We change more tread brake units in the depots' inspection pits every year, and two fitters holding 80 kg over their heads will end in an injury. I want us to build our own pit trolley: one person rolls it under the bogie, couples it to the brake unit and lowers or raises the unit, working in the space between the rails. About 20 a year. Our own mechanics keep them running, so ordinary spares please. Expect water, oil and brake dust. Most pits have no power or air, and I don't want batteries to look after.

It's rated at 80 kg. It must lift an 88 kg test load, and stand on a level floor with 100 kg wherever the unit can be put. I need at least 600 mm of lift, starting with the unit's centre of mass no more than 900 mm above the pit floor. Full lift in a minute, with no more than 100 N at the hand. With the trolley parked, the fitter should be able to shift the unit 200 mm either way along the track, turn it 40 degrees each way from straight across, and tilt it 10 each way. If someone lets go or the drive loses its hold, the load may settle slowly but must not fall. The unit has a 20 mm bore in its back, 12 mm in from the mounting face, and, 104 mm above that, two M12 holes 32 mm apart, threaded from 19 mm deep. Its flat top is 16.5 mm higher still, and its centre of mass is about 210 mm out from the back. Leave its own mounting bolts free.

Pit floors are 1.1 m wide. Keep the trolley under 1.6 m long as it's rolled in, and under 120 kg, as it gets craned in empty. Aim for 6,000 euros each. We have the usual fabrication and machine shop and a paint booth, and suppliers for castings, cutting, plating, plastics, printing, hydraulics and standard parts.

---

**Eighty kilos in front of the wheels**

The unit weighs 785 N and its centre is about 210 mm from its back. Whatever holds it has to reach forward or sideways, so tipping comes before strength. The length limit also restricts how far out I can move the front wheels.

A scissor table would fill the floor where the fitter stands. A mast with a carriage puts rollers and tracks into brake dust, and they would carry the whole overhung moment. I choose a parallelogram on one side of a U-shaped frame. It keeps the load upright, turns on plain bushes and leaves 570 mm free between the legs. The links are 820 mm long and rise from level to 55 degrees: 820 × sin 55° = 672 mm. The tilt pivot goes from 860 to 1,532 mm above the floor, and the unit's centre runs 20 mm lower.

A 320 mm arm on the carrier brings the head almost to the trolley's centreline. It swings 45 degrees each way, which moves the head 226 mm along the track. At the arm's tip the head swivels 82 degrees each side of the arm. A 200 mm shift takes the arm to 39 degrees, and the unit has to turn 40 from straight across: 39 + 40 = 79. Stopped at 50, it would get only 11 degrees past straight across one way. A spring pin locks it every 20 degrees, out to 80, so with the arm at 40 degrees the unit can still be locked square across the pit.

With arm and head both swung back, the unit comes over the upper link. There, 15 degrees nose down, its shoe hangs 355 mm below the tilt pivot, and the bars stand 73 mm above the link's pivots. The upright therefore holds the tilt pivot 445 mm above those: 445 − 355 − 73 = 17 mm to spare. An upright 60 mm shorter would let the shoe foul the bars by 43 mm.

The worst forward case is at the foot of the lift, with the arm 45 degrees forward and the head pointing ahead. The load's centre is then 1,596 mm ahead of the rear castor axes. The front wheels, trailing backward, touch at 1,150 mm, which leaves 446 mm of overhang. I estimate the trolley at 90 to 105 kg with its centre some 0.57 m behind that line, so it takes about 115 to 135 kg to tip it. Part of that is bought with the crossmember, 140 × 70 with an 8 mm wall. It weighs about 8 kg more than a 3 mm wall would, and far back that adds some 17 kg to the tipping load. It also takes the twist of the left leg. Sideways, the load's centre gets at most 275 mm from the centreline, inside the wheel contacts.

**Lifting by arm**

With no power in the pit, the choice is a screw or oil. A screw under the links would swing as they rise, and its crank with it. Oil lets the pump stand still at the rear of the frame, so I use a bought hand pump and a 32 mm single-acting cylinder lying inside the links.

At level the links must hold 80 kg plus about 28 kg of moving steel: 108 × 9.81 × 0.82 = 870 N m. The cylinder acts 223 mm from the upper pivot, so it needs 3.9 kN, or 49 bar before friction. I set relief at 62 bar, which gives 5.0 kN and 1,110 N m. At the top the lever is 201 mm and gives 1,000 N m, while the load needs only about 500. The cylinder uses 219 mm of its 220 mm stroke.

The pump's 16 mm plunger moves 23.4 mm a stroke, or 4.7 cm³. The cylinder takes 176 cm³, so the lift is about 37 strokes. A push handle drawn from its socket slips over the pump's stub and puts the hand about 0.52 m out. At relief, 1,250 N × 23.4 mm over 0.45 m of hand travel is about 65 N.

The outlet check holds the load. The relief valve sits on the plunger's side of that check, so an overload on a raised head cannot open it. A flow and hose-burst valve screws straight into the cylinder's port, with no hose between them.

**Links, swivels and head**

The overhang pulls the carrier forward. With pivots 140 mm apart, that is 785 × 0.636 / 0.14 = 3.6 kN along the links at level, and 6.2 kN along the lower one at the top. Each link is a ladder of two 10 mm S355 plates, 84 mm apart, with round ties. A boxed link would be stiffer in twist, but heavier, and it would shut the cylinder and hose in. The pivots are 20 mm 42CrMo4 pins in self-lubricating bronze bushes.

The arm turns on a 35 mm pin between two plates. At full reach it carries 785 × 0.6 = 470 N m plus about 35 from its own steel. Over bushes 83 mm apart that is 6.1 kN, or 9 MPa on a 20 mm bush. The head's 30 mm spigot sees 220 N m, about 84 MPa at the arm's top face.

Tilt is a plain M16 screw pressing on a hard pad 55 mm below the head's pivot, with about 3.9 kN. Its thread holds by itself. An M12 would see an estimated 370 MPa, and 870 under the 188 kg that the pump can raise at the top, against 640 yield: it would bend, and the unit would drop its nose. The M16 sees at most 870 × (9.85 / 13.55)³ × 7.4 / 5.4 = 458 MPa on the core, as the pad bears on the rim of a wider tip. Its nut in the upright is 28 mm across. A coned locator enters the unit's bore and takes the weight, a lip rides onto its flat top, and two captive M12 screws draw it in. One key couples it, and the unit's mounting bolts stay free.

**Twenty a year**

At this number no casting pattern or press tool pays. The frame, links, arm and upright are sawn stock tube and laser-cut plate with turned bosses, MAG-welded in jigs. This asks for tabs, stubs and shoulders that locate the pieces, and for bearing bores finished after welding. Bushes go in after painting. The closed tubes of the frame and the carrier get drains, because the trolley will be washed.

Castors, pump, cylinder, valve, clamp levers and index plunger are catalogue parts. All four castors swivel, so the trolley can be turned and moved sideways in the pit. Each is rated at 200 kg, more than the whole laden trolley. Oil runs through a 10 mm steel pipe along the crossmember, then a hose held by clips on the leg and on the upper link, with its slack between them.

Assembly starts with the pump, pipe and castors on the frame. Then come the lower link, cylinder, upper link and carrier, each on its pins, then the arm, upright and head, and last the handles and slings. For service, a set screw and locknuts free each link pivot. The arm comes off once its clamp lever, the cap on its pin and the keeper under it are unscrewed and the pin is drawn down.

**Check against the brief**

- 80 kg rating and 88 kg test lift: 1,110 N m against about 935 leaves 175 for friction. Until friction is worked out, the 88 kg isn't shown; if it takes more, the relief setting must rise. To be tested.
- Standing with 100 kg anywhere: met by estimate for tipping, at about 115 kg or more. The links' strength in twist isn't shown, and has to be worked out before release. To be tested.
- Lift and start height: met, 672 mm against 600, with the unit's centre starting at 840 mm against 900.
- One minute, 100 N: about 37 strokes and 65 N plus friction. To be timed and measured.
- Shift and tilt: met at any one height, 226 mm against 200 and 15 degrees against 10 each way, though the unit also moves up to 94 mm sideways with the shift.
- Turn: met, 82 degrees each side of the arm, where a 200 mm shift asks for 79. The 17 mm over the upper link's bars are to be checked with a unit on the head.
- No fall: the outlet check and the valve at the cylinder serve this. To be tested.
- Width and length: met, about 920 mm over the front brake pedals at their widest, against 1,100, and about 1,420 mm long with the arm across, against 1,600.
- Mass: met by estimate, 90 to 105 kg against 120. To be weighed.
- Coupling to the unit: met. The 19.8 mm pilot enters the 20 mm bore; the screws stand 104 mm above it, 32 mm apart, and reach 40 mm deep. The head ends 42 mm past the unit's back, short of its bolts.
- No power or air, ordinary spares: met. The pump is worked by hand, and pump, cylinder, castors, bushes and screws are catalogue parts.
- Water and dust: drains, coating, plating and self-lubricating link bushes serve it. To be tested.
- 6,000 euros: not costed, and to be priced before release. Stock tube, laser plate, catalogue hydraulics and no tooling serve it.

Weak spots, which I accept except where something has still to be worked out, tested or asked:

- The unit stays between the rails. The head cannot carry it out to the line of the wheel treads, and a longer arm would cost stability. The buyer has to be asked where the unit's mounts lie; if at the treads, the arm must grow and tipping be worked out again.
- The head drifts back 350 mm along the track over the full lift. Swinging the arm can make up for it, but leaves only 51 mm of shift each way. Whether that is enough is a question for the buyer; if not, the arm must grow and tipping be worked out again.
- The open links twist, and I expect the load to sag up to 35 mm. The tilt screw levels the unit.
- The pump handle ends its stroke with the hand only some 350 mm above the pit floor, so the fitter has to stoop.
- Relief limits overload only near the foot of the lift. Higher up the same pressure raises more, at the top 2 × 108 − 28 = 188 kg. Before release the links, arm and head, and tipping on the way up, have to be worked out for what it can raise.
- An air hose that hangs more than some 230 mm out of the unit can catch on the arm or the index plate as the head turns or tilts, so the fitter has to tie it up first.
- After the trolley is pulled backward, the rear brake pedals lie under their plates and only the front pair can be reached. Its hold on the laden trolley, on an oily floor, is still to be tested.
- For craning, the links must be raised to free the front left lifting eye.

The model has no strengthening yet that the sums for those 188 kg may ask for.

design.py (build123d, millimetres) builds the pieces and their assembly, and ends with product, the parts list, where each made piece names the folder of its shop programs. Its other words: bodies: what moves as one, the first standing still; joins: how the copies of a body hold; joints: a tree, each at 0 in the pose drawn; loose: taken away before the rest moves; stops: copies that meet at the end of a range; loops: pins that close a linkage; followers: pushed along until they touch; rolls: how it runs on the floor; springs: their two ends; cables: drawn only; order: each copy with the way it comes from, and how far; show: about six seconds of the product at work; comes_out: pulls right out; along: threaded on before the wire is fixed; carries: the load of its use; yearly: how many are made in a year; spec: the ratings, loads, sizes and flows of such a product; drives: what moves each axis; tools: tool points with their payload; tolerances: datums, sizes and fits that matter, by piece. Part 1 of 4:

FILE: design.py
"""Pit trolley for railway tread brake units of 80 kg: a U frame on four castors, a hand-pumped
pantograph on the left leg, a swivelling arm and upright, and a tilting head."""

import math
from itertools import accumulate

from build123d import *


# ---------------------------------------------------------------- pose
LIFT = 4.3  # links above level
SWING = 40  # arm ahead of straight across
TILT = 5  # head nose down
CASTOR_TURNS = (-28, -14, 180, 180)

# ---------------------------------------------------------------- ranges
LIFT_MAX, SWING_MAX, TURN_MAX, TILT_MAX = 55, 45, 82, 15  # the head's stops lie 2 degrees past its last index holes
PUMP_SWING, PEDAL_SWING, CLAMP_SWING = 50, 12, 90

# ---------------------------------------------------------------- fits and threads
RUN = 0.05  # play inside a bought unit
PIN_PLAY = 0.08  # taken off a made pin, whose journal is then held to h7
SLIP = 0.2  # play of a washer or pilot
WELD_PLAY = 0.4  # play of a piece that is welded into a hole
PRESS = 0.05  # a bush is so much larger than its H7 seat; it is sold with the bore that it has once pressed in
LEAD = 0.5  # lead-in chamfer
END_PLAY = 0.5  # on each side of a piece that runs between two faces
WELD_ROOM = 2  # a tab or stub stops so far short in its hole
PITCH = {6: 1, 8: 1.25, 10: 1.5, 12: 1.75, 16: 2}
CLEARANCE = {6: 6.6, 8: 9, 10: 11, 12: 13, 16: 17.5}
M8_WASHER = (8.4, 16, 1.6)
RIVET_NUTS = {6: (9, 13, 7), 8: (11, 15, 8)}  # hole, length as set, thread length
VENT_D = 5  # vents and drains of closed tubes

# ---------------------------------------------------------------- frame
TRACK, WHEELBASE = 650, 1185
LEFT, RIGHT = -TRACK / 2, TRACK / 2
REAR, BELLY = 110, 65  # rear face and underside of the frame
TUBE_R = 6
LEG_W, LEG_H, LEG_L, LEG_WALL = 80, 160, 870, 3
LEG_TOP = BELLY + LEG_H
CAP_T = 6
DIAPHRAGM_CLIP = 12
LEG_Y = REAR + CAP_T
FRONT = LEG_Y + LEG_L + CAP_T
CROSS_W, CROSS_H, CROSS_L = 140, 70, TRACK - LEG_W
CROSS_WALL, CROSS_R = 8, 12  # hot-finished; it takes the twist of the left leg, and holds the tail down against the load
CROSS_Y, CROSS_TOP = REAR + CROSS_W / 2, BELLY + CROSS_H
PLATE_T, REAR_PLATE_T = 12, 20
CASTOR_PLATE_W, CASTOR_PLATE_NOSE, CASTOR_PLATE_CORNER = 94, 36, 22
SQUARE, SQUARE_WALL = 60, 4  # post, carrier, arm and upright
POST_Y, POST_H = REAR + SQUARE / 2, 230  # open at the top; it drains through the leg
SOCKET, SOCKET_H, HANDLE, HANDLE_L, HANDLE_WALL, HANDLE_R = 30, 287, 25, 542, 2, 3
SOCKET_Y = REAR - SOCKET / 2
GRIP, GRIP_L, GRIP_END, GRIP_TIGHT = 32, 88, 5, 1
PUMP_PLATE_W, PUMP_PLATE_X, PUMP_PLATE_TOP, PUMP_PLATE_WAIST = 110, -12, 362, 175
PUMP_BOLTS_X, PUMP_BOLTS_Z = (-44, 44), (246, 341)  # the pump's feet, M8 on 88 x 95
FRONT_EYE_Y, REAR_EYE_X = 890, 228  # the carrier comes down outside the swing of the front left eye
EYE_M, EYE_D, EYE_BORE, EYE_H, EYE_COLLAR, EYE_SHANK = 16, 63, 35, 62, 13, 27  # DIN 580 M16
EYE_RING_R, EYE_RING_Z = (EYE_D + EYE_BORE) / 4, EYE_H - EYE_D / 2 + 1
EYE_HOLE, EYE_SEAT_D, EYE_SEAT_T = 25, 40, 3
PAD_D, PAD_H, PAD_STUD = 30, 15, 20
TREAD_L, TREAD_T, TREAD_LIP, TREAD_BEND, TREAD_NOTCH = 490, 1.5, 22, 2, 48
TREAD_W = CROSS_W + 2  # between the lips
TREAD_SCREWS = [(x, y) for x in (-190, 190) for y in (-52, 52)]
RIB_L, RIB_W, RIB_H, RIB_PITCH, RIB_CELL = 29, 2, 1, 7, 36  # five-bar pattern, embossed where the mill would roll it
LIP_RIB_L, LIP_RIB_DROP, LIP_RIB_ANGLE = 9, 12, -45  # the pattern runs on over the lips, but stays off their bends

# ---------------------------------------------------------------- castors (bought)
# z = 0 is a castor's mounting face
REAR_H, REAR_TRAIL, REAR_WHEEL, REAR_STEM = 155, 40, 125, 40
FRONT_H, FRONT_TRAIL, FRONT_WHEEL, FRONT_STEM = 130, 35, 100, 30
REAR_AXLE, FRONT_AXLE = (REAR_TRAIL, REAR_WHEEL / 2 - REAR_H), (FRONT_TRAIL, FRONT_WHEEL / 2 - FRONT_H)
WHEEL_W, TYRE_T, WHEEL_HUB_W = 32, 10.5, 38
RACE_D, RACE_BALL, RACE_Z, KING_PIN_D = 46, 6, -7, 18
CROWN_D, CROWN_TOP, CROWN_BOTTOM, FORK_W, FORK_T = 64, -9, -25, 48, 3
AXLE_D, BEARING_D, BEARING_W = 10, 26, 8  # bearings 6000
PEDAL_Y, PEDAL_Z, PEDAL_L, PEDAL_W, PEDAL_LIP = 42, -19, 60, 30, 16
SIDE_PEDAL_IN, SIDE_PEDAL_OUT, SIDE_PEDAL_DROP = 19, 95, 44  # the front pedals' treads, beside the wheel and below the pedal's pin
SIDE_PEDAL_Y, SIDE_PEDAL_R = 20, 16
CASTOR_WASHER = (13, 24, 2.5)

# ---------------------------------------------------------------- pantograph
LINK_L, LINK_GAP, LOWER_Z = 820, 140, 275
UPPER_Z = LOWER_Z + LINK_GAP
BAR_T, BAR_H, BAR_GAP = 10, 50, 84
UPPER_BAR = [(-30, -25), (22, -25), (80, 38), (755, 5), (790, -25), (845, -25), (845, 52), (38, 90), (-30, 16)]
UPPER_BAR_RADII = (24, 24, 30, 30, 30, 24, 15, 40, 24)
UPPER_TIES, LOWER_TIES = [(245, 55), (725, 32)], [(125, 0), (575, 0)]
TIE_D = 30  # solid bar
PIN_D, SLEEVE_D, SLEEVE_L = 20, 36, 70
PIN_NECK_D, PIN_NECK_L = 17, 12
STUD_M, STUD_L, STUD_LAND, STUD_RELIEF_D, STUD_RELIEF_L = 10, 16, 1, 7.8, 2
KEY_HOLE = 10  # way in to a set screw
LINK_BUSH = (PIN_D, 23, 25, 30, 1.5)  # ISO 3547 flanged, self-lubricating: bore, seat, length, flange across, flange thick
BOSS_D, BOSS_HOLE, BOSS_L = 35, 33, LINK_BUSH[2] - LINK_BUSH[4]  # it stands out of both faces of its bar, for a 4 mm fillet on each
BOSS_IN = SLEEVE_L / 2 + END_PLAY + LINK_BUSH[4]
BOSS_OUT = BOSS_IN + BOSS_L
PIN_HALF = BOSS_OUT + END_PLAY
WASHER_D, WASHER_T = 30, 2.5  # ISO 7093
SMALL_PIN_D, SMALL_HEAD_D, SMALL_HEAD_H = 16, 20, 3
CLIP_GROOVE_D, CLIP_T, CLIP_PLAY, CLIP_LAND = 12, 1.3, 0.05, 4  # DIN 6799
RAM_PIN = (610, 39)  # on the upper link
RAM_BOSS_D, RAM_BOSS_HOLE = 28, 26
FOOT_Y, FOOT_Z, LUG_R, LUG_BASE = 310, 248, 18, 60

# ---------------------------------------------------------------- cylinder and pipework (bought but for the pipe)
RAM_BORE, RAM_D, RAM_ROD, RAM_CLOSED, RAM_STROKE = 32, 42, 20, 485, 220  # bore, rod and stroke
RAM_BASE, RAM_BARREL, RAM_PISTON, RAM_GLAND = 60, 420, 40, 40
RAM_EYE_D, RAM_EYE_W, ROD_EYE_W, RAM_PORT = 42, 44, 24, 42
BALL_D, BALL_COLLAR, BALL_MOUTH, BALL_PROUD = 28.5, 20, 24, 1.5  # each eye rocks 4 degrees on a spherical bearing, ISO 12240-1 series K
SEAL_W, SEAL_SQUEEZE = 4, 0.3
PORT_D, PORT_DEPTH, OIL_WAY = 13.2, 10, 4  # G1/4
VALVE, VALVE_L, HOSE_END_L, HOSE_D, HOSE_DROP, HOSE_X = 24, 50, 100, 13, 23, -12
HOSE_LANE = (RAM_D + BAR_GAP) / 4  # midway between the barrel and the inner bars
P_CLIP_W, P_CLIP_T, P_CLIP_TAB, P_CLIP_REACH = 12, 2, 1.6, 19  # DIN 3016 with rubber lining
LEG_CLIP_X, LEG_CLIP_Y, BAR_CLIP, BAR_CLIP_RISE = HOSE_LANE - P_CLIP_REACH, 440, (135, 50), 15  # their screws, on the left leg and the upper link
HOSE_UP_THE_LEG = [((59, 366, 210), (-0.2, 1, 1))]  # point and heading, from the left leg's middle
HOSE_SLACK_BELOW = [((HOSE_LANE, 510, 294), (0, 0, 1)), ((HOSE_LANE, 450, 356), (0, -1, 0))]
HOSE_SLACK_ABOVE = [((HOSE_LANE, 100, -40), (0, -0.4, 1))]  # on the upper link
PIPE_D, PIPE_WALL, PIPE_BEND, PIPE_SEAT = 10, 1.5, 30, 14  # ends for ISO 8434-1 10L fittings
CLAMP_X, CLAMP_W, CLAMP_H, CLAMP_T, CLAMP_BOLT = 195, 30, 28, 13.5, 9.5  # DIN 3015 group 1
PIPE_Y, PIPE_Z, PIPE_RIGHT, PIPE_END_Y = REAR - CLAMP_T, 96, 250, 208
CLAMP_Z = PIPE_Z - CLAMP_BOLT - BELLY - CROSS_H / 2
PIPE_LEFT, PIPE_OUT_Y, PIPE_OUT_Z = -266, 218, 174  # pipe and union stay outside the swing of the lifting eye

# ---------------------------------------------------------------- hand pump (bought)
PUMP_X, PUMP_Y, PUMP_Z = 304, 185, 350  # the plunger's axis at the top of the body
BODY_X, BODY_Y, BODY_H = (-21, 25), (-50, 80), 28
TANK_W, TANK_L, TANK_H, TANK_WALL, TANK_LID, TANK_FOOT_T = 70, 175, 94, 2, 6, 8
TANK_X, TANK_Y = RIGHT + PUMP_PLATE_X - PUMP_X, LEG_Y - PUMP_Y
PUMP_SCREWS = [(x, y) for x in (-14, 18) for y in (-44, 73)]
FILLER = (22, 98)
PLUNGER_D, PLUNGER_PIN_Z, PUMP_PIN_D, BARREL_H, CHAMBER_Z, PLUNGER_SEAL_Z = 16, 58, 8, 22, -22, 13
LINK_FOOT, LEVER_HEEL, LEVER_NOSE = (-31, 9), (-25, -12), (16, 16)  # the nose swings round the plunger's head, clear of barrel and bellows
STUB_X, STUB_D, STUB_L, STUB_ROOT, STUB_RISE = 30, 20, 74, 14, 46  # a push handle slips over it
OUTLET_Y, PORT_Y, RELIEF_Y, LOWER_Y, GALLERY_Z = 26, 40, 50, 64, -12
CHECK_BALL, CHECK_POCKET, CHECK_SPRING = 6, 8, 7
INLET_SEAT, OUTLET_SEAT, RELIEF_SEAT, NEEDLE_SEAT, VALVE_BOSS, RELIEF_BOSS = -37, -17, -26, -16, -45, -54
VALVE_BOSSES = [(0, VALVE_BOSS), (RELIEF_Y, RELIEF_BOSS)]  # under the body: y, and z of the end
BALL_RISE = math.sqrt(CHECK_BALL**2 - OIL_WAY**2) / 2
BALL_SPAN = 2 * BALL_RISE  # from a ball's seat to its spring

# ---------------------------------------------------------------- carrier, arm, upright and head
CARRIER_UP, CARRIER_DOWN, TUBE_CAP_T, TUBE_CAP = 32, 172, 3, 56
SWIVEL_Y, TOP_PLATE_NOSE, TOP_PLATE_EDGE = 130, 34, 8
SWIVEL_D, SWIVEL_NECK, SWIVEL_TAP = 35, 20, 20
KEEPER_L, KEEPER_W, KEEPER_T, KEEPER_PITCH, KEEPER_M = 80, 25, 6, 50, 10  # axle holder DIN 15058 under the swivel pin
KEEPER_FLAT, KEEPER_PLAY = 11, 1  # the pin's flat, from its axis; its step lies so far above the holder
KEEPER_Y = -KEEPER_FLAT - KEEPER_W / 2
KEEPER_SCREWS = [(x, KEEPER_Y) for x in (-KEEPER_PITCH / 2, KEEPER_PITCH / 2)]
SWIVEL_BUSH = (SWIVEL_D, 39, 20, 50, 2)  # wrapped bronze
THRUST_T = 1
HUB_D, HUB_HOLE, HUB_L, HUB_PROUD, HUB_NIPPLE = 60, 50, 99, 3, 24
HUB_TOP = CARRIER_UP - 2 * END_PLAY - SWIVEL_BUSH[4]
HUB_FOOT = HUB_TOP - HUB_L
CLEVIS_TOP = HUB_FOOT - SWIVEL_BUSH[4] - THRUST_T
CLEVIS_W, CLEVIS_FORK, CLEVIS_R = 76, 40, 62
SLOT_R, SLOT_W, SLOT_SPARE = 44, 17, 2  # the slot runs so many degrees past the stops
STOP_W, STOP_T, STOP_GAP = 32, 20, 1
STOP_PIN_D, STOP_PIN_H, STOP_PIN_HOLE, STOP_PIN_STUB, STOP_PIN_ALONG = 18, 16, 12, 8, 40
ARM_LEVER, HEAD_LEVER = (16, 40, 23, 30, 50, 108), (8, 25, 16, 21, 36, 78)  # thread, stud, collar, hub, height, reach
LEVER_RISE, ARM_LEVER_WAY, LEVER_WASHER, BRASS_TIP = 16, -60, (17, 30, 3), (5.5, 4)
GUSSET_L, GUSSET_H, GUSSET_X = 70, 60, 18  # under the clevis plate and the front castor plates
SWIVEL_CAP_D, SWIVEL_CAP_T = 26, 6
ARM_REACH, ARM_TAIL, ARM_NOSE = 320, 38, 42
ARM_TOP = HUB_TOP - HUB_PROUD
SPIGOT_D, SPIGOT_IN = 30, 100
LOWER_BUSH, UPPER_BUSH = (SPIGOT_D, 38, 25, 46, 4), (SPIGOT_D, 34, 20)  # ISO 2795 and ISO 4379
SPIGOT_GROOVE_Z, SPIGOT_GROOVE_W, SPIGOT_GROOVE_D = 56, 7, 26
TONGUE_W, TONGUE_CORE, TONGUE_ROOT, TONGUE_H = 19, 18, 3, 13
DISC_D, DISC_T, DISC_FLAT = 46, 10, 21
FLANGE_SCREWS = (-25, 25)
FLANGE_R, FLANGE_END_R, FLANGE_T = 21, 11, 8
SOCKET_D = SQUARE - 2 * SQUARE_WALL - WELD_PLAY  # the upright's inner seam is dressed for it
SOCKET_FLANGE, SOCKET_L, SLEEVE_BORE, SLEEVE_END, NIPPLE_Z = 6, 104, 35, 31, 36  # the upright's swivel sleeve
PLUG_D, PLUG_Z = 14, 88  # two plug welds hold the sleeve's top in the upright
SLEEVE_Z = THRUST_T + LOWER_BUSH[4]
SPIGOT_TOP, SPIGOT_FOOT = SLEEVE_Z + SOCKET_L + DISC_T + 1, WELD_ROOM - FLANGE_T - SQUARE
INDEX_R, INDEX_STEP, INDEX_HOLES, INDEX_HOLE, INDEX_LAND, INDEX_T = 52, 20, 9, 8.5, 10, 6  # the head's lock, behind the upright
INDEX_LEDGE = 5  # the index plate is the upright's foot, and stands so far out all round it, for a 3 mm fillet
INDEX_M, INDEX_PITCH, INDEX_NOSE, INDEX_HEX, INDEX_PIN, INDEX_STROKE = 16, 1.5, 32, 8, 8, 8  # its bought plunger
INDEX_FLOOR, INDEX_SPRING, INDEX_KNOB_D, INDEX_KNOB_H = 3, 18, 31, 24
INDEX_Z = SLEEVE_Z + SOCKET_FLANGE
UPRIGHT_Z = SOCKET_FLANGE + INDEX_T  # the tube's end, above the sleeve's
INDEX_LUG_W, INDEX_LUG_Z = 32, INDEX_Z - 1 - INDEX_NOSE
UPRIGHT_L, HEAD_PIN_X, HEAD_PIN_Z, TILT_DROP = 455, 5, 402, 55  # so high that a nose-down unit clears the upper link
TILT_NUT_D, TILT_NUT_OUT, TILT_NUT_IN, TILT_THREAD, TILT_SCREW_L = 28, 6, 6, 30, 110
CHEEK_T, CHEEK_R, CHEEK_BACK, SHIM_T = 8, 23, 16, 1
CHEEK_IN = SQUARE / 2 + SHIM_T + END_PLAY
FACE_X, FACE_W, FACE_H = 52, 102, 190
TAB_L, SLIT_L, SLIT_W, SLIT_Z = 50, 30, 4, 62  # tab
WEAR_PAD, WEAR_T, WEAR_Z = 26, 3, -58
LIP_L, LIP_W = 42, 70
LIP_BEVEL, LIP_BEVEL_ANGLE = 5, 30  # lead-in under its nose
LOCK_SCREWS = [(-16, 68), (16, 68)]
LOCK_M, LOCK_L, LOCK_THREAD, LOCK_WAIST = 12, 50, 18, 9  # DIN 7964
LOCATOR_Z, LOCATOR_D, LOCATOR_H, LOCATOR_PILOT, LOCATOR_REACH, LOCATOR_HOLE = -36, 30, 12, 20, 26, 16
LOCATOR_CONE, LOCATOR_CATCH = 10, 5  # the pilot's cone finds the bore from so far off
LABEL_W, LABEL_L, LABEL_Y = 38, 85, 50

# ---------------------------------------------------------------- the load: a tread brake unit, about the head pin
BRAKE_X, BRAKE_Z, BRAKE_W, BRAKE_LUG = (108, 290), (-92, 72), 150, 50
HANGER_TOP, HANGER_FOOT, HANGER_T, HANGER_PIN, HOLDER_PIN = (322, 103), (358, -86), 18, 24, 32
SHOE_CENTRE, SHOE_R, SHOE_T, SHOE_W, SHOE_ARCS = (995, -49), 574, 46, 84, (153, 176.5)
SHOE_ARC = 23
LOAD_CENTRE = (275, 0, -20)
AIR_HOSE = [(107, -56, -142), (102, -66, -255), (91, -84, -347)]  # a short one; a longer one is tied up clear of the arm
AIR_HOSE_D, AIR_BANDS = 25, (0.13, 0.5, 0.78)  # bands as shares of its length
BRAKE_STUDS, BRAKE_STUD_D, BRAKE_STUD_OUT = ((134, 52), (266, 50), (264, -72), (140, 22)), 16, 18
HOLDER_PIN_HEAD, HOLDER_PIN_OUT = 46, 6

# ---------------------------------------------------------------- slings as stowed, from the loop to the choke: x, y, z, twist, width
SLING_T, LOOP_W, LOOP_BORE, LOOP_L, LOOP_SEWN = 3, 14, 14, 32, 22  # the sewn loops
CHOKE_BORE, CHOKE_L = 16, 10
FRONT_LEFT_SLING = [
    (-105, 176, 143, 0, 28), (-146, 176, 143, 0, 28), (-184, 186, 144, 0, 24), (-196, 216, 148, 0, 22), (-192, 256, 143, 0, 24), (-184, 280, 110, 0, 28), (-164, 296, 44, 0, 30),
    (-120, 310, 10, 0, 30), (-32, 316, 6, 0, 30), (-2, 346, 6, 0, 30), (-40, 402, 10, 0, 30), (-112, 480, 14, 0, 30), (-189, 604, 14, 0, 30),
    (-240, 725, 26, -10, 30), (-262, 802, 110, -20, 26), (-266, 828, 196, -20, 20)]
FRONT_RIGHT_SLING = [
    (130, 258, 164, 0, 26), (186, 284, 140, 0, 28), (206, 306, 60, 0, 30), (170, 320, 12, 0, 30), (112, 318, 7, 0, 30),
    (74, 346, 6, 0, 30), (112, 376, 6, 0, 30), (190, 386, 8, 0, 30), (242, 440, 10, 0, 30), (254, 540, 10, 0, 30),
    (260, 676, 20, 0, 30), (262, 765, 90, 0, 30), (266, 810, 198, 0, 24)]
REAR_LEFT_SLING = [
    (146, 112, 160, -30, 24), (196, 80, 168, -70, 26), (256, 50, 188, -60, 30), (315, 35, 191, -45, 30), (364, 56, 191, -60, 30), (392, 135, 182, -90, 30),
    (388, 230, 200, -90, 30), (370, 312, 238, -50, 28), (320, 340, 236, -15, 26), (268, 320, 228, 0, 26), (246, 266, 186, 0, 26), (196, 230, 148, 0, 26),
    (110, 226, 141, 0, 26), (-20, 226, 141, 0, 28), (-100, 226, 144, 0, 28), (-144, 226, 156, -30, 22)]
REAR_RIGHT_SLING = [
    (146, 176, 184, 0, 22), (186, 126, 200, -30, 26), (250, 80, 216, -70, 28), (325, 70, 238, -80, 30), (378, 98, 242, -90, 30), (388, 190, 242, -90, 30),
    (378, 306, 266, -80, 28), (322, 346, 260, -70, 26), (264, 314, 256, -70, 28), (238, 236, 246, -50, 30), (206, 200, 238, -30, 30), (160, 160, 226, -30, 28),
    (118, 116, 204, -70, 26), (122, 64, 178, -90, 26), (158, 58, 190, -90, 24), (164, 102, 190, -90, 20)]
HAND_STRAP = [
    (-328, 874, 252, -70, 12), (-325, 896, 262, -80, 12), (-306, 910, 250, -40, 14), (-286, 906, 234, -10, 16), (-262, 900, 214, 0, 22), (-215, 890, 174, 0, 28),
    (-121, 890, 134, 30, 30), (-16, 890, 117, 0, 28), (70, 890, 128, 25, 30), (155, 890, 171, 10, 30), (208, 886, 222, 30, 24)]
LINK_AT, LINK_LEAN, LINK_W, LINK_LONG, LINK_WIRE = (22, 174, 155), 15, 52, 90, 11
GATE_ACROSS, GATE_L = 17, 26
SLING_LOOPS = [(0, 180, -12), (1, 60, -8), (-1, -12, 12), (1, 10, 10)]  # end of the link, heading and rise of each sewn loop
SLING_CHOKES = [(-30, -50), (214, -62), (0, -70), (180, 62)]  # angle round the eye's ring, and swing
STRAP_LOOP, STRAP_CHOKE = ((-335, 802, 236), (0, 0, 90)), (162, -10)


# ================================================================ worked-out places
def turned(point, angle):
    """A point of a plane, turned about its origin."""
    c, s = math.cos(math.radians(angle)), math.sin(math.radians(angle))
    return point[0] * c - point[1] * s, point[0] * s + point[1] * c


def tangent(point, r):
    """Where a line from the point touches a circle about the origin, anticlockwise of the point."""
    return turned((r, 0), math.degrees(math.atan2(point[1], point[0]) + math.acos(r / math.hypot(*point))))


def ram_line(lift):
    """Length and slope of the cylinder, from its foot pin to its pin in the upper link."""
    y, z = turned(RAM_PIN, lift)
    y, z = y + POST_Y - FOOT_Y, z + UPPER_Z - FOOT_Z
    return math.hypot(y, z), math.degrees(math.atan2(z, y))


def plunger_drop(swing):
    """How far the plunger goes down for a swing of the pump lever."""
    y, z = turned(LEVER_HEEL, -swing)
    return PLUNGER_PIN_Z + z - LINK_FOOT[1] - math.sqrt(PUMP_LINK_L**2 - (y - LINK_FOOT[0]) ** 2)


def screw_tip(tilt):
    """Where the tilt screw's tip stands, from the head pin, when the wear pad lies on its rim."""
    slope, rim = math.tan(math.radians(tilt)), 7.4
    return (FACE_X - WEAR_T) * math.hypot(1, slope) - TILT_DROP * slope - rim * abs(slope)


RAM_L, RAM_SLOPE = ram_line(LIFT)
PUMP_LINK = (LEVER_HEEL[0] - LINK_FOOT[0], PLUNGER_PIN_Z + LEVER_HEEL[1] - LINK_FOOT[1])
PUMP_LINK_L = math.hypot(*PUMP_LINK)
PUMP_STROKE = plunger_drop(PUMP_SWING)
ON_BED = (Align.CENTER, Align.CENTER, Align.MIN)
HANGING = (Align.CENTER, Align.CENTER, Align.MAX)


# ================================================================ sketches that several pieces share
def half_section(*points):
    """Half the section of a round piece, as (radius, z), to revolve about Z."""
    with BuildSketch(Plane.XZ) as section:
        Polygon(*points, align=None)
    return section.sketch


def ring_section(bore, outside, z0, z1):
    return half_section((bore / 2, z0), (outside / 2, z0), (outside / 2, z1), (bore / 2, z1))


def box_section(w, h, wall, r=TUBE_R):
    """A hollow section across X: w along Y, h along Z."""
    with BuildSketch(Plane.YZ) as section:
        RectangleRounded(w, h, r)
        RectangleRounded(w - 2 * wall, h - 2 * wall, r - wall, mode=Mode.SUBTRACT)
    return section.sketch


def rounded_outline(points, radii, plane=Plane.XY):
    """A polygon with its own radius at each corner."""
    with BuildSketch(plane) as outline:
        Polygon(*points, align=None)
        for point, radius in zip(points, radii):
            if radius:
                fillet(outline.vertices().sort_by_distance((*point, 0))[0], radius)
    return outline.sketch


def hexagon(across, z=0):
    with BuildSketch(Plane.XY.offset(z)) as outline:
        RegularPolygon(across / 2, 6, major_radius=False)
    return outline.sketch


def hex_corners(across, z0, z1):
    """What is turned off the corners of a hexagon at both of its faces."""
    r, out, drop = across / 2, across * 0.6, across * 0.1 * math.tan(math.radians(30))
    return half_section((r, z0), (out + 1, z0), (out + 1, z1), (r, z1), (out, z1 - drop), (out, z0 + drop))


def shank(d, length):
    return half_section((0, 0), (d / 2, 0), (d / 2, 0.6 - length), (d / 2 - 0.6, -length), (0, -length))


def along(start, way):
    return Plane(origin=start, z_dir=way)


def rim(part, radius, *heights):
    """The round edges of that radius at those heights."""
    return [e for e in part.edges().filter_by(GeomType.CIRCLE) if abs(e.radius - radius) < 1e-4 and any(abs(e.arc_center.Z - z) < 1e-4 for z in heights)]


def rivet_nut_hole(d, wall):
    """Seat of a flush rivet nut in one wall of a tube."""
    r = RIVET_NUTS[d][0] / 2
    with BuildPart(mode=Mode.PRIVATE) as seat:
        revolve(half_section((0, 0), (r + LEAD, 0), (r, -LEAD), (r, -wall - 1), (0, -wall - 1)), Axis.Z)
    return seat.part


# ================================================================ frame
def make_leg(with_post):
    with BuildPart() as leg:
        extrude(box_section(LEG_W, LEG_H, LEG_WALL), LEG_L, dir=(1, 0, 0))
        with Locations((FRONT_EYE_Y - LEG_Y, 0, LEG_H / 2)):
            Hole(EYE_HOLE / 2, 2 * LEG_WALL)
        with Locations((LEG_L / 2, 0, -LEG_H / 2)):
            Hole(VENT_D / 2, 2 * LEG_WALL)
        if with_post:
            with Locations((POST_Y + LINK_L - LEG_Y, 0, LEG_H / 2)):
                add(rivet_nut_hole(8, LEG_WALL), mode=Mode.SUBTRACT)
            with Locations((LEG_CLIP_Y - LEG_Y, -LEG_CLIP_X, LEG_H / 2)):
                add(rivet_nut_hole(6, LEG_WALL), mode=Mode.SUBTRACT)
            with Locations((POST_Y - LEG_Y, 0, LEG_H / 2)):
                Hole(VENT_D / 2, 2 * LEG_WALL)  # drains the post
    return leg.part


def make_left_leg():
    return make_leg(with_post=True)


def make_right_leg():
    return make_leg(with_post=False)


def make_crossmember():
    with BuildPart() as cross:
        extrude(box_section(CROSS_W, CROSS_H, CROSS_WALL, CROSS_R), CROSS_L / 2, dir=(1, 0, 0), both=True)
        with Locations(*[(x, 0, CROSS_H / 2) for x in (-REAR_EYE_X, REAR_EYE_X)]):
            Hole(EYE_HOLE / 2, 2 * CROSS_WALL)
        with Locations(*[(x, y, CROSS_H / 2) for x, y in TREAD_SCREWS], *[along((x, -CROSS_W / 2, CLAMP_Z), (0, -1, 0)) for x in (-CLAMP_X, CLAMP_X)]):
            Hole(6 / 2, 2 * CROSS_WALL)  # M6
        with Locations((0, 0, -CROSS_H / 2)):
            Hole(VENT_D / 2, 2 * CROSS_WALL)
    return cross.part


def make_leg_cap():
    with BuildPart() as cap:
        with BuildSketch():
            RectangleRounded(LEG_W, LEG_H, TUBE_R)
        extrude(amount=CAP_T)
    return cap.part


DIAPHRAGM_W, DIAPHRAGM_H = (size - 2 * (LEG_WALL + END_PLAY) for size in (LEG_W, LEG_H))


def make_leg_diaphragm():
    """Inside the left leg, under the post's front wall: it takes the post's twist into the whole section. Water passes its corners."""
    with BuildPart() as diaphragm:
        with BuildSketch() as outline:
            Rectangle(DIAPHRAGM_W, DIAPHRAGM_H)
            chamfer(outline.vertices(), DIAPHRAGM_CLIP)
        extrude(amount=CAP_T)
    return diaphragm.part


def make_pump_plate():
    """Closes the right leg and carries the pump. Its y is the height above the floor."""
    inner, outer, leg = PUMP_PLATE_X - PUMP_PLATE_W / 2, PUMP_PLATE_X + PUMP_PLATE_W / 2, LEG_W / 2
    flare = PUMP_PLATE_WAIST + 25
    corners = [(-leg, BELLY), (leg, BELLY), (leg, PUMP_PLATE_WAIST), (outer, flare), (outer, PUMP_PLATE_TOP), (inner, PUMP_PLATE_TOP), (inner, flare), (-leg, PUMP_PLATE_WAIST)]
    with BuildPart() as plate:
        extrude(rounded_outline(corners, (TUBE_R, TUBE_R, 0, 0, 10, 10, 10, 10)), CAP_T)
        with Locations(*[(PUMP_PLATE_X + x, z) for x in PUMP_BOLTS_X for z in PUMP_BOLTS_Z]):
            Hole(CLEARANCE[8] / 2)
    return plate.part


def make_castor_plate(reach, thickness):
    half, nose, cut = CASTOR_PLATE_W / 2, -CASTOR_PLATE_NOSE, CASTOR_PLATE_CORNER
    root = LEG_W / 2 - 1
    corners = [(cut - half, nose), (half - cut, nose), (half, nose + cut), (root, reach), (-root, reach), (-half, nose + cut)]
    with BuildPart() as plate:
        extrude(rounded_outline(corners, (8, 8, 8, 0, 0, 8)), thickness)
        Hole(CLEARANCE[12] / 2)  # for the castor's M12 stem
    return plate.part


def make_rear_castor_plate():
    return make_castor_plate(REAR, REAR_PLATE_T)


def make_front_castor_plate():
    return make_castor_plate(WHEELBASE - FRONT, PLATE_T)


def make_pivot_tube(length, first, drain):
    """Square tube with two cross holes for the pivot sleeves, and ways in to their set screws."""
    with BuildPart() as tube:
        extrude(box_section(SQUARE, SQUARE, SQUARE_WALL), length, dir=(1, 0, 0))
        for x in (first, first + LINK_GAP):
            with Locations((x, 0, 0)):
                Hole((SLEEVE_D + WELD_PLAY) / 2)
            with Locations(along((x, SQUARE / 2, 0), (0, 1, 0))):
                Hole(KEY_HOLE / 2, 2 * SQUARE_WALL)
        if drain:
            with Locations(along((VENT_D, SQUARE / 2, 0), (0, 1, 0))):
                Hole(VENT_D / 2, 2 * SQUARE_WALL)
    return tube.part


def make_post():
    return make_pivot_tube(POST_H, LOWER_Z - LEG_TOP, drain=False)


def make_pivot_sleeve():
    with BuildPart() as sleeve:
        Cylinder(SLEEVE_D / 2, SLEEVE_L)
        Hole(PIN_D / 2)
        chamfer(sleeve.edges().filter_by(GeomType.CIRCLE), LEAD)
        with Locations(along((0, SLEEVE_D / 2, 0), (0, 1, 0))):
            Hole(8 / 2, SLEEVE_D / 2)  # M8
    return sleeve.part


def make_handle_socket():
    with BuildPart() as socket:
        extrude(box_section(SOCKET, SOCKET, HANDLE_WALL, HANDLE_R), SOCKET_H, dir=(1, 0, 0))
        with Locations((2 * VENT_D, 0, SOCKET / 2)):
            Hole(VENT_D / 2, 2 * HANDLE_WALL)
    return socket.part


def make_handle():
    with BuildPart() as handle:
        extrude(box_section(HANDLE, HANDLE, HANDLE_WALL, HANDLE_R), HANDLE_L, dir=(1, 0, 0))
    return handle.part


def make_cylinder_lug():
    drop, half = FOOT_Z - LEG_TOP, LUG_BASE / 2
    x, y = tangent((half, -drop), LUG_R)
    with BuildPart() as lug:
        with BuildSketch():
            with BuildLine():
                Polyline((-x, y), (-half, -drop), (half, -drop), (x, y))
                ThreePointArc((x, y), (0, LUG_R), (-x, y))
            make_face()
            Circle(SMALL_PIN_D / 2, mode=Mode.SUBTRACT)
        extrude(amount=BAR_T)
        chamfer(rim(lug, SMALL_PIN_D / 2, 0, BAR_T), LEAD)
    return lug.part


def make_eye_boss():
    """Seat of a DIN 580 lifting eye, welded into a tube's wall."""
    with BuildPart() as boss:
        Cylinder(EYE_SEAT_D / 2, EYE_SEAT_T, align=ON_BED)
        Cylinder((EYE_HOLE - WELD_PLAY) / 2, EYE_SHANK - EYE_SEAT_T, align=HANGING)
        chamfer(boss.edges().group_by(Axis.Z)[0] + boss.edges().group_by(Axis.Z)[-1], LEAD)
        Hole(EYE_M / 2)
    return boss.part


def tread_ribs():
    """(x, y, angle) of each bar of the tread pattern that is clear of edges, notches and screws."""
    step, ribs = RIB_CELL / math.sqrt(2), []
    keep_off = [((x, 0), TREAD_NOTCH / 2 + 6) for x in (-REAR_EYE_X, REAR_EYE_X)] + [(p, 10) for p in TREAD_SCREWS]
    for i in range(-9, 10):
        for j in range(-2, 3):
            angle = 45 if i % 2 else -45
            for k in range(-2, 3) if (i + j) % 2 == 0 else ():
                spots = [turned((s * RIB_L / 4, k * RIB_PITCH), angle) for s in range(-2, 3)]
                spots = [(i * step + x, j * step + y) for x, y in spots]
                inside = all(abs(x) < TREAD_L / 2 - 6 and abs(y) < TREAD_W / 2 - 8 for x, y in spots)
                if inside and all(math.dist(s, p) > gap for s in spots for p, gap in keep_off):
                    ribs.append((*spots[2], angle))
    return ribs


def lip_ribs():
    """x of each short bar on a lip; they stand in threes, at the pattern's pitch."""
    return [(i * RIB_CELL + k * RIB_PITCH) * math.sqrt(2) for i in range(-4, 5) for k in (-1, 0, 1)]


def make_tread_rib(length):
    with BuildPart() as rib:
        for z, grow in ((-RIB_H / 4, 2.5 * RIB_H), (RIB_H, 0)):
            with BuildSketch(Plane.XY.offset(z)):
                Rectangle(length + grow, RIB_W + grow)
        loft(ruled=True)
    return rib.part


def make_tread_plate():
    rib, short_rib, half = make_tread_rib(RIB_L), make_tread_rib(LIP_RIB_L), TREAD_W / 2
    outside = [(-half - TREAD_T, TREAD_T - TREAD_LIP), (half + TREAD_T, TREAD_T - TREAD_LIP), (half + TREAD_T, TREAD_T), (-half - TREAD_T, TREAD_T)]
    inside = [(-half, -TREAD_LIP), (half, -TREAD_LIP), (half, 0), (-half, 0)]
    with BuildPart() as tread:
        extrude(rounded_outline(outside, (0, 0, TREAD_BEND + TREAD_T, TREAD_BEND + TREAD_T), Plane.YZ), TREAD_L / 2, both=True)
        extrude(rounded_outline(inside, (0, 0, TREAD_BEND, TREAD_BEND), Plane.YZ), TREAD_L / 2, both=True, mode=Mode.SUBTRACT)
        with Locations((-REAR_EYE_X, 0), (REAR_EYE_X, 0)):
            Hole(TREAD_NOTCH / 2)
        with Locations(*TREAD_SCREWS):
            Hole(CLEARANCE[6] / 2)
        for z, mode in ((TREAD_T, Mode.ADD), (0, Mode.SUBTRACT)):
            with Locations(*[Location((x, y, z), angle) for x, y, angle in tread_ribs()]):
                add(rib, mode=mode, clean=False)
            with Locations(*[Pos(x, side * (half + z), -LIP_RIB_DROP) * Rot(-90 * side, 0, LIP_RIB_ANGLE) for side in (-1, 1) for x in lip_ribs()]):
                add(short_rib, mode=mode, clean=False)
    return tread.part


def pipe_corners():
    top = PUMP_Z + GALLERY_Z
    return [(PIPE_RIGHT, PIPE_END_Y, top), (PIPE_RIGHT, PIPE_Y, top), (PIPE_RIGHT, PIPE_Y, PIPE_Z), (PIPE_LEFT, PIPE_Y, PIPE_Z), (PIPE_LEFT, PIPE_Y, PIPE_OUT_Z), (PIPE_LEFT, PIPE_OUT_Y, PIPE_OUT_Z)]


def make_pressure_pipe():
    with BuildPart() as pipe:
        with BuildLine() as run:
            FilletPolyline(*pipe_corners(), radius=PIPE_BEND)
        with BuildSketch(along(pipe_corners()[0], (0, -1, 0))):
            Circle(PIPE_D / 2)
            Circle(PIPE_D / 2 - PIPE_WALL, mode=Mode.SUBTRACT)
        sweep(path=run.wire())
    return pipe.part


# ================================================================ pantograph
def make_upper_bar():
    with BuildPart() as bar:
        extrude(rounded_outline(UPPER_BAR, UPPER_BAR_RADII), BAR_T)
        with Locations((0, 0), (LINK_L, 0)):
            Hole(BOSS_HOLE / 2)
        with Locations(RAM_PIN):
            Hole(RAM_BOSS_HOLE / 2)
        with Locations(BAR_CLIP):
            Hole(6 / 2)  # M6 for the hose clip; in the outer bar it lets the key in
    return bar.part


def make_lower_bar():
    with BuildPart() as bar:
        with BuildSketch():
            with Locations((LINK_L / 2, 0)):
                SlotCenterToCenter(LINK_L, BAR_H)
        extrude(amount=BAR_T)
        with Locations((0, 0), (LINK_L, 0)):
            Hole(BOSS_HOLE / 2)
    return bar.part


def make_link_tie():
    with BuildPart() as tie:
        Cylinder(TIE_D / 2, BAR_GAP)
    return tie.part


def make_pivot_boss():
    """Stands from its inner face; its shoulder lies on the outside of the bar."""
    shoulder = BAR_GAP / 2 + BAR_T - BOSS_IN
    with BuildPart() as boss:
        Cylinder((BOSS_HOLE - WELD_PLAY) / 2, shoulder, align=ON_BED)
        with Locations((0, 0, shoulder)):
            Cylinder(BOSS_D / 2, BOSS_L - shoulder, align=ON_BED)
        Hole(LINK_BUSH[1] / 2)  # H7
        chamfer(boss.edges().group_by(Axis.Z)[0] + boss.edges().group_by(Axis.Z)[-1], LEAD)
    return boss.part


def make_cylinder_boss():
    """Stands from its inner face; its shoulder lies on the inside of the bar."""
    inner = RAM_EYE_W / 2 + END_PLAY
    with BuildPart() as boss:
        Cylinder(RAM_BOSS_D / 2, BAR_GAP / 2 - inner, align=ON_BED)
        Cylinder((RAM_BOSS_HOLE - WELD_PLAY) / 2, BOSS_OUT - inner, align=ON_BED)
        Hole(SMALL_PIN_D / 2)
        chamfer(boss.edges().group_by(Axis.Z)[0] + boss.edges().group_by(Axis.Z)[-1], LEAD)
    return boss.part


def make_stud_pin(d, neck):
    """A pin with an M10 stud at each end; the locknuts draw their washers against its shoulders."""
    r, stud, end = (d - PIN_PLAY) / 2, STUD_M / 2, PIN_HALF + STUD_L
    with BuildPart() as pin:
        revolve(half_section((0, 0), (r, 0), (r, PIN_HALF - LEAD), (r - LEAD, PIN_HALF), (stud, PIN_HALF), (stud, end - 1), (stud - 1, end), (0, end)), Axis.Z)
        revolve(ring_section(STUD_RELIEF_D, d, PIN_HALF + STUD_LAND, PIN_HALF + STUD_LAND + STUD_RELIEF_L), Axis.Z, mode=Mode.SUBTRACT)
        mirror(about=Plane.XY)
        if neck:  # takes the set screw
            revolve(ring_section(PIN_NECK_D, d, -PIN_NECK_L / 2, PIN_NECK_L / 2), Axis.Z, mode=Mode.SUBTRACT)
    return pin.part


def make_pivot_pin():
    return make_stud_pin(PIN_D, neck=True)


def make_cylinder_pin():
    return make_stud_pin(SMALL_PIN_D, neck=False)


FOOT_GRIP = ROD_EYE_W + 2 * (END_PLAY + BAR_T + END_PLAY)
HEAD_GRIP = 2 * (CHEEK_IN + CHEEK_T + END_PLAY)


def make_clevis_pin(grip):
    """Head on z = 0, shank down, with a groove for a DIN 6799 clip."""
    with BuildPart() as pin:
        Cylinder(SMALL_HEAD_D / 2, SMALL_HEAD_H, align=ON_BED)
        Cylinder((SMALL_PIN_D - PIN_PLAY) / 2, grip + CLIP_T + CLIP_LAND, align=HANGING)
        chamfer(pin.edges().group_by(Axis.Z)[0] + pin.edges().group_by(Axis.Z)[-1], 2 * LEAD)
        revolve(ring_section(CLIP_GROOVE_D, SMALL_HEAD_D, -grip - CLIP_T - CLIP_PLAY, -grip), Axis.Z, mode=Mode.SUBTRACT)
    return pin.part


def make_foot_pin():
    return make_clevis_pin(FOOT_GRIP)


def make_head_pin():
    return make_clevis_pin(HEAD_GRIP)


# ================================================================ carrier and arm
def make_carrier_tube():
    return make_pivot_tube(CARRIER_UP + CARRIER_DOWN, CARRIER_DOWN - LINK_GAP, drain=True)


def make_tube_cap():
    with BuildPart() as cap:
        with BuildSketch():
            RectangleRounded(TUBE_CAP, TUBE_CAP, TUBE_R - (SQUARE - TUBE_CAP) / 2)
        extrude(amount=TUBE_CAP_T)
    return cap.part


def make_top_plate():
    """About the swivel's axis; its rear end lies on the carrier tube."""
    half, back = SQUARE / 2, -SWIVEL_Y - SQUARE / 2
    with BuildPart() as plate:
        extrude(rounded_outline([(-half, back), (half, back), (half, TOP_PLATE_NOSE), (-half, TOP_PLATE_NOSE)], (0, 0, 12, 12)), PLATE_T)
        fillet(plate.edges().filter_by(Axis.X).group_by(Axis.Y)[0].sort_by(Axis.Z)[-1], TOP_PLATE_EDGE)
        Hole(SWIVEL_NECK / 2)
        chamfer(rim(plate, SWIVEL_NECK / 2, 0), LEAD)
    return plate.part


STOP_PIN_X, STOP_PIN_Y = turned((STOP_PIN_ALONG, -(STOP_W + STOP_PIN_D) / 2), 90 - SWING_MAX)


def make_clevis_plate():
    """Forks round the carrier tube and carries the foot of the swivel pin, its keeper and the two stop pins. The arm is clamped in its slot."""
    back, half, swing = SQUARE / 2 - SWIVEL_Y, CLEVIS_W / 2, SWING_MAX + SLOT_SPARE
    x, y = tangent((half, back), CLEVIS_R)
    with BuildPart() as plate:
        with BuildSketch():
            with BuildLine():
                Polyline((-x, y), (-half, back), (-half, back - CLEVIS_FORK), (half, back - CLEVIS_FORK), (half, back), (x, y))
                ThreePointArc((x, y), (0, CLEVIS_R), (-x, y))
            make_face()
            with BuildLine(mode=Mode.PRIVATE):
                track = CenterArc((0, 0), SLOT_R, 90 - swing, 2 * swing)
            SlotArc(track, SLOT_W, mode=Mode.SUBTRACT)
            Circle(SWIVEL_D / 2, mode=Mode.SUBTRACT)
            with Locations((-STOP_PIN_X, STOP_PIN_Y), (STOP_PIN_X, STOP_PIN_Y)):
                Circle(STOP_PIN_HOLE / 2, mode=Mode.SUBTRACT)
            with Locations((0, -SWIVEL_Y)):
                RectangleRounded(SQUARE + 2 * END_PLAY, SQUARE, TUBE_R, mode=Mode.SUBTRACT)
        extrude(amount=PLATE_T)
        chamfer(rim(plate, SWIVEL_D / 2, 0), LEAD)
        with Locations(*KEEPER_SCREWS):
            Hole(KEEPER_M / 2)  # M10
    return plate.part


def make_stop_pin():
    """Stands on the clevis plate, plug-welded from below; the stop lug meets it at the end of the arm's swing."""
    with BuildPart() as pin:
        Cylinder(STOP_PIN_D / 2, STOP_PIN_H, align=ON_BED)
        Cylinder((STOP_PIN_HOLE - WELD_PLAY) / 2, STOP_PIN_STUB, align=HANGING)
        chamfer(pin.edges().group_by(Axis.Z)[0] + pin.edges().group_by(Axis.Z)[-1], LEAD)
    return pin.part


def make_gusset():
    toe = 2 * CAP_T
    with BuildPart() as gusset:
        with BuildSketch():
            Polygon((0, -toe), (0, -GUSSET_H), (toe, -GUSSET_H), (GUSSET_L, -toe), (GUSSET_L, 0), (toe, 0), align=None)
        extrude(amount=CAP_T)
    return gusset.part


SWIVEL_SPAN = CARRIER_UP - CLEVIS_TOP + PLATE_T  # between the undersides of top plate and clevis plate
SWIVEL_PIN_L = SWIVEL_SPAN + KEEPER_T + 2 * LEAD


def make_swivel_pin():
    """Its shoulder, on z = 0, is drawn up against the top plate. The keeper lies in the step at its foot: the pin can neither turn nor, without its screw, drop out."""
    top, core = PLATE_T - END_PLAY, 10 - PITCH[10]
    floor = top - SWIVEL_TAP - 3 * PITCH[10]
    with BuildPart() as pin:
        Cylinder((SWIVEL_D - PIN_PLAY) / 2, SWIVEL_PIN_L, align=HANGING)
        Cylinder((SWIVEL_NECK - PIN_PLAY) / 2, top, align=ON_BED)
        chamfer(rim(pin, (SWIVEL_D - PIN_PLAY) / 2, 0, -SWIVEL_PIN_L) + rim(pin, (SWIVEL_NECK - PIN_PLAY) / 2, top), 2 * LEAD)
        revolve(half_section((0, floor - 0.3 * core), (core / 2, floor), (core / 2, top - SWIVEL_TAP), (5, top - SWIVEL_TAP), (5, top), (0, top)), Axis.Z, mode=Mode.SUBTRACT)  # M10
        with Locations((0, -KEEPER_FLAT, KEEPER_PLAY - SWIVEL_SPAN)):
            Box(SWIVEL_D, SWIVEL_D, PLATE_T, align=(Align.CENTER, Align.MAX, Align.MAX), mode=Mode.SUBTRACT)
    return pin.part


def make_swivel_cap():
    with BuildPart() as cap:
        Cylinder(SWIVEL_CAP_D / 2, SWIVEL_CAP_T, align=ON_BED)
        chamfer(cap.edges().group_by(Axis.Z)[-1], 2 * LEAD)
        Hole(CLEARANCE[10] / 2)
    return cap.part


def make_arm():
    """Along X from the swivel's axis."""
    with BuildPart() as arm:
        extrude(box_section(SQUARE, SQUARE, SQUARE_WALL).moved(Pos(-ARM_TAIL, 0, 0)), ARM_TAIL + ARM_REACH + ARM_NOSE, dir=(1, 0, 0))
        Hole(HUB_HOLE / 2)
        with Locations((ARM_REACH, 0, 0)):
            Hole(SPIGOT_D / 2)
        chamfer(rim(arm, SPIGOT_D / 2, -SQUARE / 2), LEAD)
        with Locations(*[along((ARM_REACH + x, 0, -SQUARE / 2), (0, 0, -1)) for x in FLANGE_SCREWS]):
            add(rivet_nut_hole(8, SQUARE_WALL), mode=Mode.SUBTRACT)
    return arm.part


HUB_SHOULDER = HUB_L - HUB_PROUD - SQUARE


def make_swivel_hub():
    with BuildPart() as hub:
        Cylinder(HUB_D / 2, HUB_SHOULDER, align=ON_BED)
        Cylinder((HUB_HOLE - WELD_PLAY) / 2, HUB_L, align=ON_BED)
        Hole(SWIVEL_BUSH[1] / 2)  # H7
        chamfer(hub.edges().group_by(Axis.Z)[0] + hub.edges().group_by(Axis.Z)[-1], LEAD)
        with Locations(along((-HUB_D / 2, 0, HUB_NIPPLE), (-1, 0, 0))):
            Hole(6 / 2, HUB_D / 2)  # M6, grease
    return hub.part


def make_stop_lug():
    """Welded to the hub, square to the arm; about the thread of the arm's clamp lever. Its flanks meet the stop pins."""
    with BuildPart() as lug:
        with BuildSketch():
            SlotCenterPoint((-SLOT_R / 2, 0), (0, 0), STOP_W)
            with Locations((-SLOT_R, 0)):
                Circle(HUB_D / 2, mode=Mode.SUBTRACT)
        extrude(amount=STOP_T)
        Hole(ARM_LEVER[0] / 2)  # M16
    return lug.part


def make_index_lug():
    """Welded to the arm's front wall; about the thread of the index plunger."""
    with BuildPart() as lug:
        with BuildSketch():
            Circle(INDEX_LUG_W / 2)
            Rectangle(INDEX_LUG_W, INDEX_R - SQUARE / 2, align=(Align.CENTER, Align.MAX))
        extrude(amount=PLATE_T)
        Hole(INDEX_M / 2)  # M16 x 1.5
    return lug.part


def tongue_flank(reach):
    """One side of the spigot's tongue: where it leaves the core, its root, and a point so far out along it."""
    root, end = (turned((x, TONGUE_W / 2), 90 - TURN_MAX) for x in (TONGUE_ROOT, reach))
    return tangent(root, TONGUE_CORE / 2), root, end

def make_spigot():
    """z = 0 is the top of the arm. The flanks of the tongue at its top end the upright's swing against the stop disc."""
    groove, flank = SLEEVE_Z + SPIGOT_GROOVE_Z, tongue_flank(SPIGOT_D)
    other = [(x, -y) for x, y in flank]
    with BuildPart() as spigot:
        with Locations((0, 0, SPIGOT_FOOT)):
            Cylinder((SPIGOT_D - PIN_PLAY) / 2, SPIGOT_TOP - SPIGOT_FOOT, align=ON_BED)
        chamfer(spigot.edges().filter_by(GeomType.CIRCLE), 2 * LEAD)
        revolve(ring_section(SPIGOT_GROOVE_D, SPIGOT_D, groove - SPIGOT_GROOVE_W / 2, groove + SPIGOT_GROOVE_W / 2), Axis.Z, mode=Mode.SUBTRACT)
        with BuildSketch(Plane.XY.offset(SPIGOT_TOP)):
            Circle(SPIGOT_D / 2 + 1)
            with BuildLine():
                Polyline(*other, *flank[::-1])
                ThreePointArc(flank[0], (-TONGUE_CORE / 2, 0), other[0])
            make_face(mode=Mode.SUBTRACT)
        extrude(amount=-TONGUE_H, mode=Mode.SUBTRACT)
    return spigot.part


def make_spigot_flange():
    """Welded to the spigot's foot and screwed under the arm."""
    reach = FLANGE_SCREWS[1]
    x, y = tangent((reach * FLANGE_R / (FLANGE_R - FLANGE_END_R), 0), FLANGE_R)
    u, v = reach + x * FLANGE_END_R / FLANGE_R, y * FLANGE_END_R / FLANGE_R
    with BuildPart() as flange:
        with BuildSketch():
            with BuildLine():
                for s in (1, -1):
                    Line((-s * u, s * v), (-s * x, s * y))
                    RadiusArc((-s * x, s * y), (s * x, s * y), FLANGE_R)
                    Line((s * x, s * y), (s * u, s * v))
                    RadiusArc((s * u, s * v), (s * u, -s * v), FLANGE_END_R)
            make_face()
        extrude(amount=FLANGE_T)
        Hole((SPIGOT_D - PIN_PLAY + WELD_PLAY) / 2)
        with Locations(*[(x, 0) for x in FLANGE_SCREWS]):
            Hole(CLEARANCE[8] / 2)
    return flange.part


# ================================================================ upright and head
SLEEVE_HOLES = [(NIPPLE_Z, 6, 12), (SPIGOT_GROOVE_Z, HEAD_LEVER[0], KEY_HOLE)]  # height, thread, hole in the tube


def make_upright():
    """Along X; Y points to the load, Z along the head pin."""
    with BuildPart() as upright:
        extrude(box_section(SQUARE, SQUARE, SQUARE_WALL), UPRIGHT_L, dir=(1, 0, 0))
        with Locations((HEAD_PIN_Z, HEAD_PIN_X, 0)):
            Hole(SMALL_PIN_D / 2)
        chamfer(rim(upright, SMALL_PIN_D / 2, -SQUARE / 2, SQUARE / 2), LEAD)
        with Locations(along((HEAD_PIN_Z - TILT_DROP, 0, 0), (0, 1, 0))):
            Hole((TILT_NUT_D + WELD_PLAY) / 2)
        with Locations(along((PLUG_Z - UPRIGHT_Z, 0, 0), (0, 1, 0))):
            Hole(PLUG_D / 2)  # filled by the plug welds, and dressed flush
        for z, _, d in SLEEVE_HOLES:
            with Locations((z - UPRIGHT_Z, 0, SQUARE / 2)):
                Hole(d / 2, 2 * SQUARE_WALL)
    return upright.part


def make_swivel_sleeve():
    """The index plate lies on its flange. The upper bush goes in through the lower seat, up to a shoulder."""
    lower, middle, upper, seat = LOWER_BUSH[1] / 2, SLEEVE_BORE / 2, UPPER_BUSH[1] / 2, SPIGOT_IN - UPPER_BUSH[2]
    with BuildPart() as sleeve:
        Cylinder(SQUARE / 2, SOCKET_FLANGE, align=ON_BED)
        Cylinder(SOCKET_D / 2, SOCKET_L, align=ON_BED)
        Hole(SLEEVE_END / 2)
        revolve(half_section((0, 0), (lower, 0), (lower, LOWER_BUSH[2]), (middle, LOWER_BUSH[2]), (middle, seat - middle + upper), (upper, seat), (upper, SPIGOT_IN), (0, SPIGOT_IN)),
                Axis.Z, mode=Mode.SUBTRACT)  # both seats H7
        chamfer(sleeve.edges().group_by(Axis.Z)[0] + rim(sleeve, SOCKET_D / 2, SOCKET_L), LEAD)
        for z, thread, _ in SLEEVE_HOLES:
            with Locations(along((0, SOCKET_D / 2, z), (0, 1, 0))):
                Hole(thread / 2, SOCKET_D / 2)
    return sleeve.part


def make_stop_disc():
    """Welded on top of the sleeve. The chord in its hole meets the spigot's tongue; the flat outside clocks it in the jig."""
    with BuildPart() as disc:
        with BuildSketch():
            Circle(DISC_D / 2)
            Circle(SLEEVE_END / 2, mode=Mode.SUBTRACT)
            with Locations((-TONGUE_W / 2, 0)):
                Rectangle(DISC_D, DISC_D, align=(Align.MAX, Align.CENTER))
            Circle(DISC_D / 2, mode=Mode.INTERSECT)
            with Locations((-DISC_FLAT, 0)):
                Rectangle(DISC_D, DISC_D, align=(Align.MAX, Align.CENTER), mode=Mode.SUBTRACT)
        extrude(amount=DISC_T)
    return disc.part


def make_index_plate():
    """The upright's square foot, about the spigot's axis: the whole end of the tube stands on it, and it is welded all round to the tube above and to the sleeve's flange below.
    The index pin enters one of the holes in its sector."""
    last, half = 90 - INDEX_STEP * (INDEX_HOLES - 1) / 2, SQUARE / 2 + INDEX_LEDGE
    end, crest, root = turned((INDEX_R, 0), last), turned((INDEX_R + INDEX_LAND, 0), last), (half, 0)
    x, y = (a + b for a, b in zip(end, tangent((root[0] - end[0], root[1] - end[1]), INDEX_LAND)))
    with BuildPart() as plate:
        with BuildSketch() as outline:
            with BuildLine():
                Polyline((0, -half), (half, -half), root, (x, y))
                RadiusArc((x, y), crest, -INDEX_LAND)
                mirror(about=Plane.YZ)
                ThreePointArc(crest, (0, INDEX_R + INDEX_LAND), (-crest[0], crest[1]))
            make_face()
            fillet(outline.vertices().group_by(Axis.Y)[0], TUBE_R + INDEX_LEDGE)
        extrude(amount=INDEX_T)
        Hole((SOCKET_D + WELD_PLAY) / 2)
        with PolarLocations(INDEX_R, INDEX_HOLES, last, INDEX_STEP * INDEX_HOLES):
            Hole(INDEX_HOLE / 2)
    return plate.part


TILT_NUT_L = TILT_NUT_OUT + SQUARE + TILT_NUT_IN


def make_tilt_nut():
    """z = 0 is its end toward the load. The thread is at that end, so that the screw's tip stands 33 out of it at most."""
    with BuildPart() as nut:
        Cylinder(TILT_NUT_D / 2, TILT_NUT_L, align=HANGING)
        chamfer(nut.edges().filter_by(GeomType.CIRCLE), LEAD)
        Hole(16 / 2)  # M16
        with Locations((0, 0, -TILT_THREAD)):
            Cylinder(CLEARANCE[16] / 2, TILT_NUT_L, align=HANGING, mode=Mode.SUBTRACT)
    return nut.part


def make_cheek():
    half = FACE_H / 2
    x, y = tangent((CHEEK_BACK, half), CHEEK_R)
    with BuildPart() as cheek:
        with BuildSketch():
            with BuildLine():
                Polyline((x, -y), (CHEEK_BACK, -half), (FACE_X, -half), (FACE_X, half), (CHEEK_BACK, half), (x, y))
                ThreePointArc((x, y), (-CHEEK_R, 0), (x, -y))
            make_face()
            with Locations((FACE_X, 0)):
                Rectangle(BAR_T - WELD_ROOM, TAB_L, align=(Align.MIN, Align.CENTER))
            with Locations((FACE_X, -SLIT_Z), (FACE_X, SLIT_Z)):
                Rectangle(SLIT_W, SLIT_L, align=(Align.MAX, Align.CENTER), mode=Mode.SUBTRACT)
            Circle(SMALL_PIN_D / 2, mode=Mode.SUBTRACT)
        extrude(amount=CHEEK_T)
        chamfer(rim(cheek, SMALL_PIN_D / 2, 0, CHEEK_T), LEAD)
    return cheek.part


def make_face_plate():
    with BuildPart() as plate:
        with BuildSketch():
            RectangleRounded(FACE_W, FACE_H, 4)
            with GridLocations(2 * CHEEK_IN + CHEEK_T, 0, 2, 1):
                Rectangle(CHEEK_T + WELD_PLAY, TAB_L + WELD_PLAY, mode=Mode.SUBTRACT)
        extrude(amount=BAR_T)
        with Locations(*LOCK_SCREWS):
            Hole(LOCK_M / 2)  # M12: the lock screws are wound through, and are then captive by their waists
        with Locations((0, LOCATOR_Z)):
            Hole(LOCATOR_HOLE / 2)
    return plate.part


def make_wear_pad():
    """Takes the tip of the tilt screw."""
    with BuildPart() as pad:
        with BuildSketch():
            RectangleRounded(WEAR_PAD, WEAR_PAD, 3)
        extrude(amount=WEAR_T)
    return pad.part


LIP_BEVEL_L = LIP_BEVEL / math.tan(math.radians(LIP_BEVEL_ANGLE))


def make_head_lip_blank():
    half = LIP_W / 2
    with BuildPart() as blank:
        extrude(rounded_outline([(0, -half), (LIP_L, -half), (LIP_L, half), (0, half)], (0, 12, 12, 0)), BAR_T)
    return blank.part
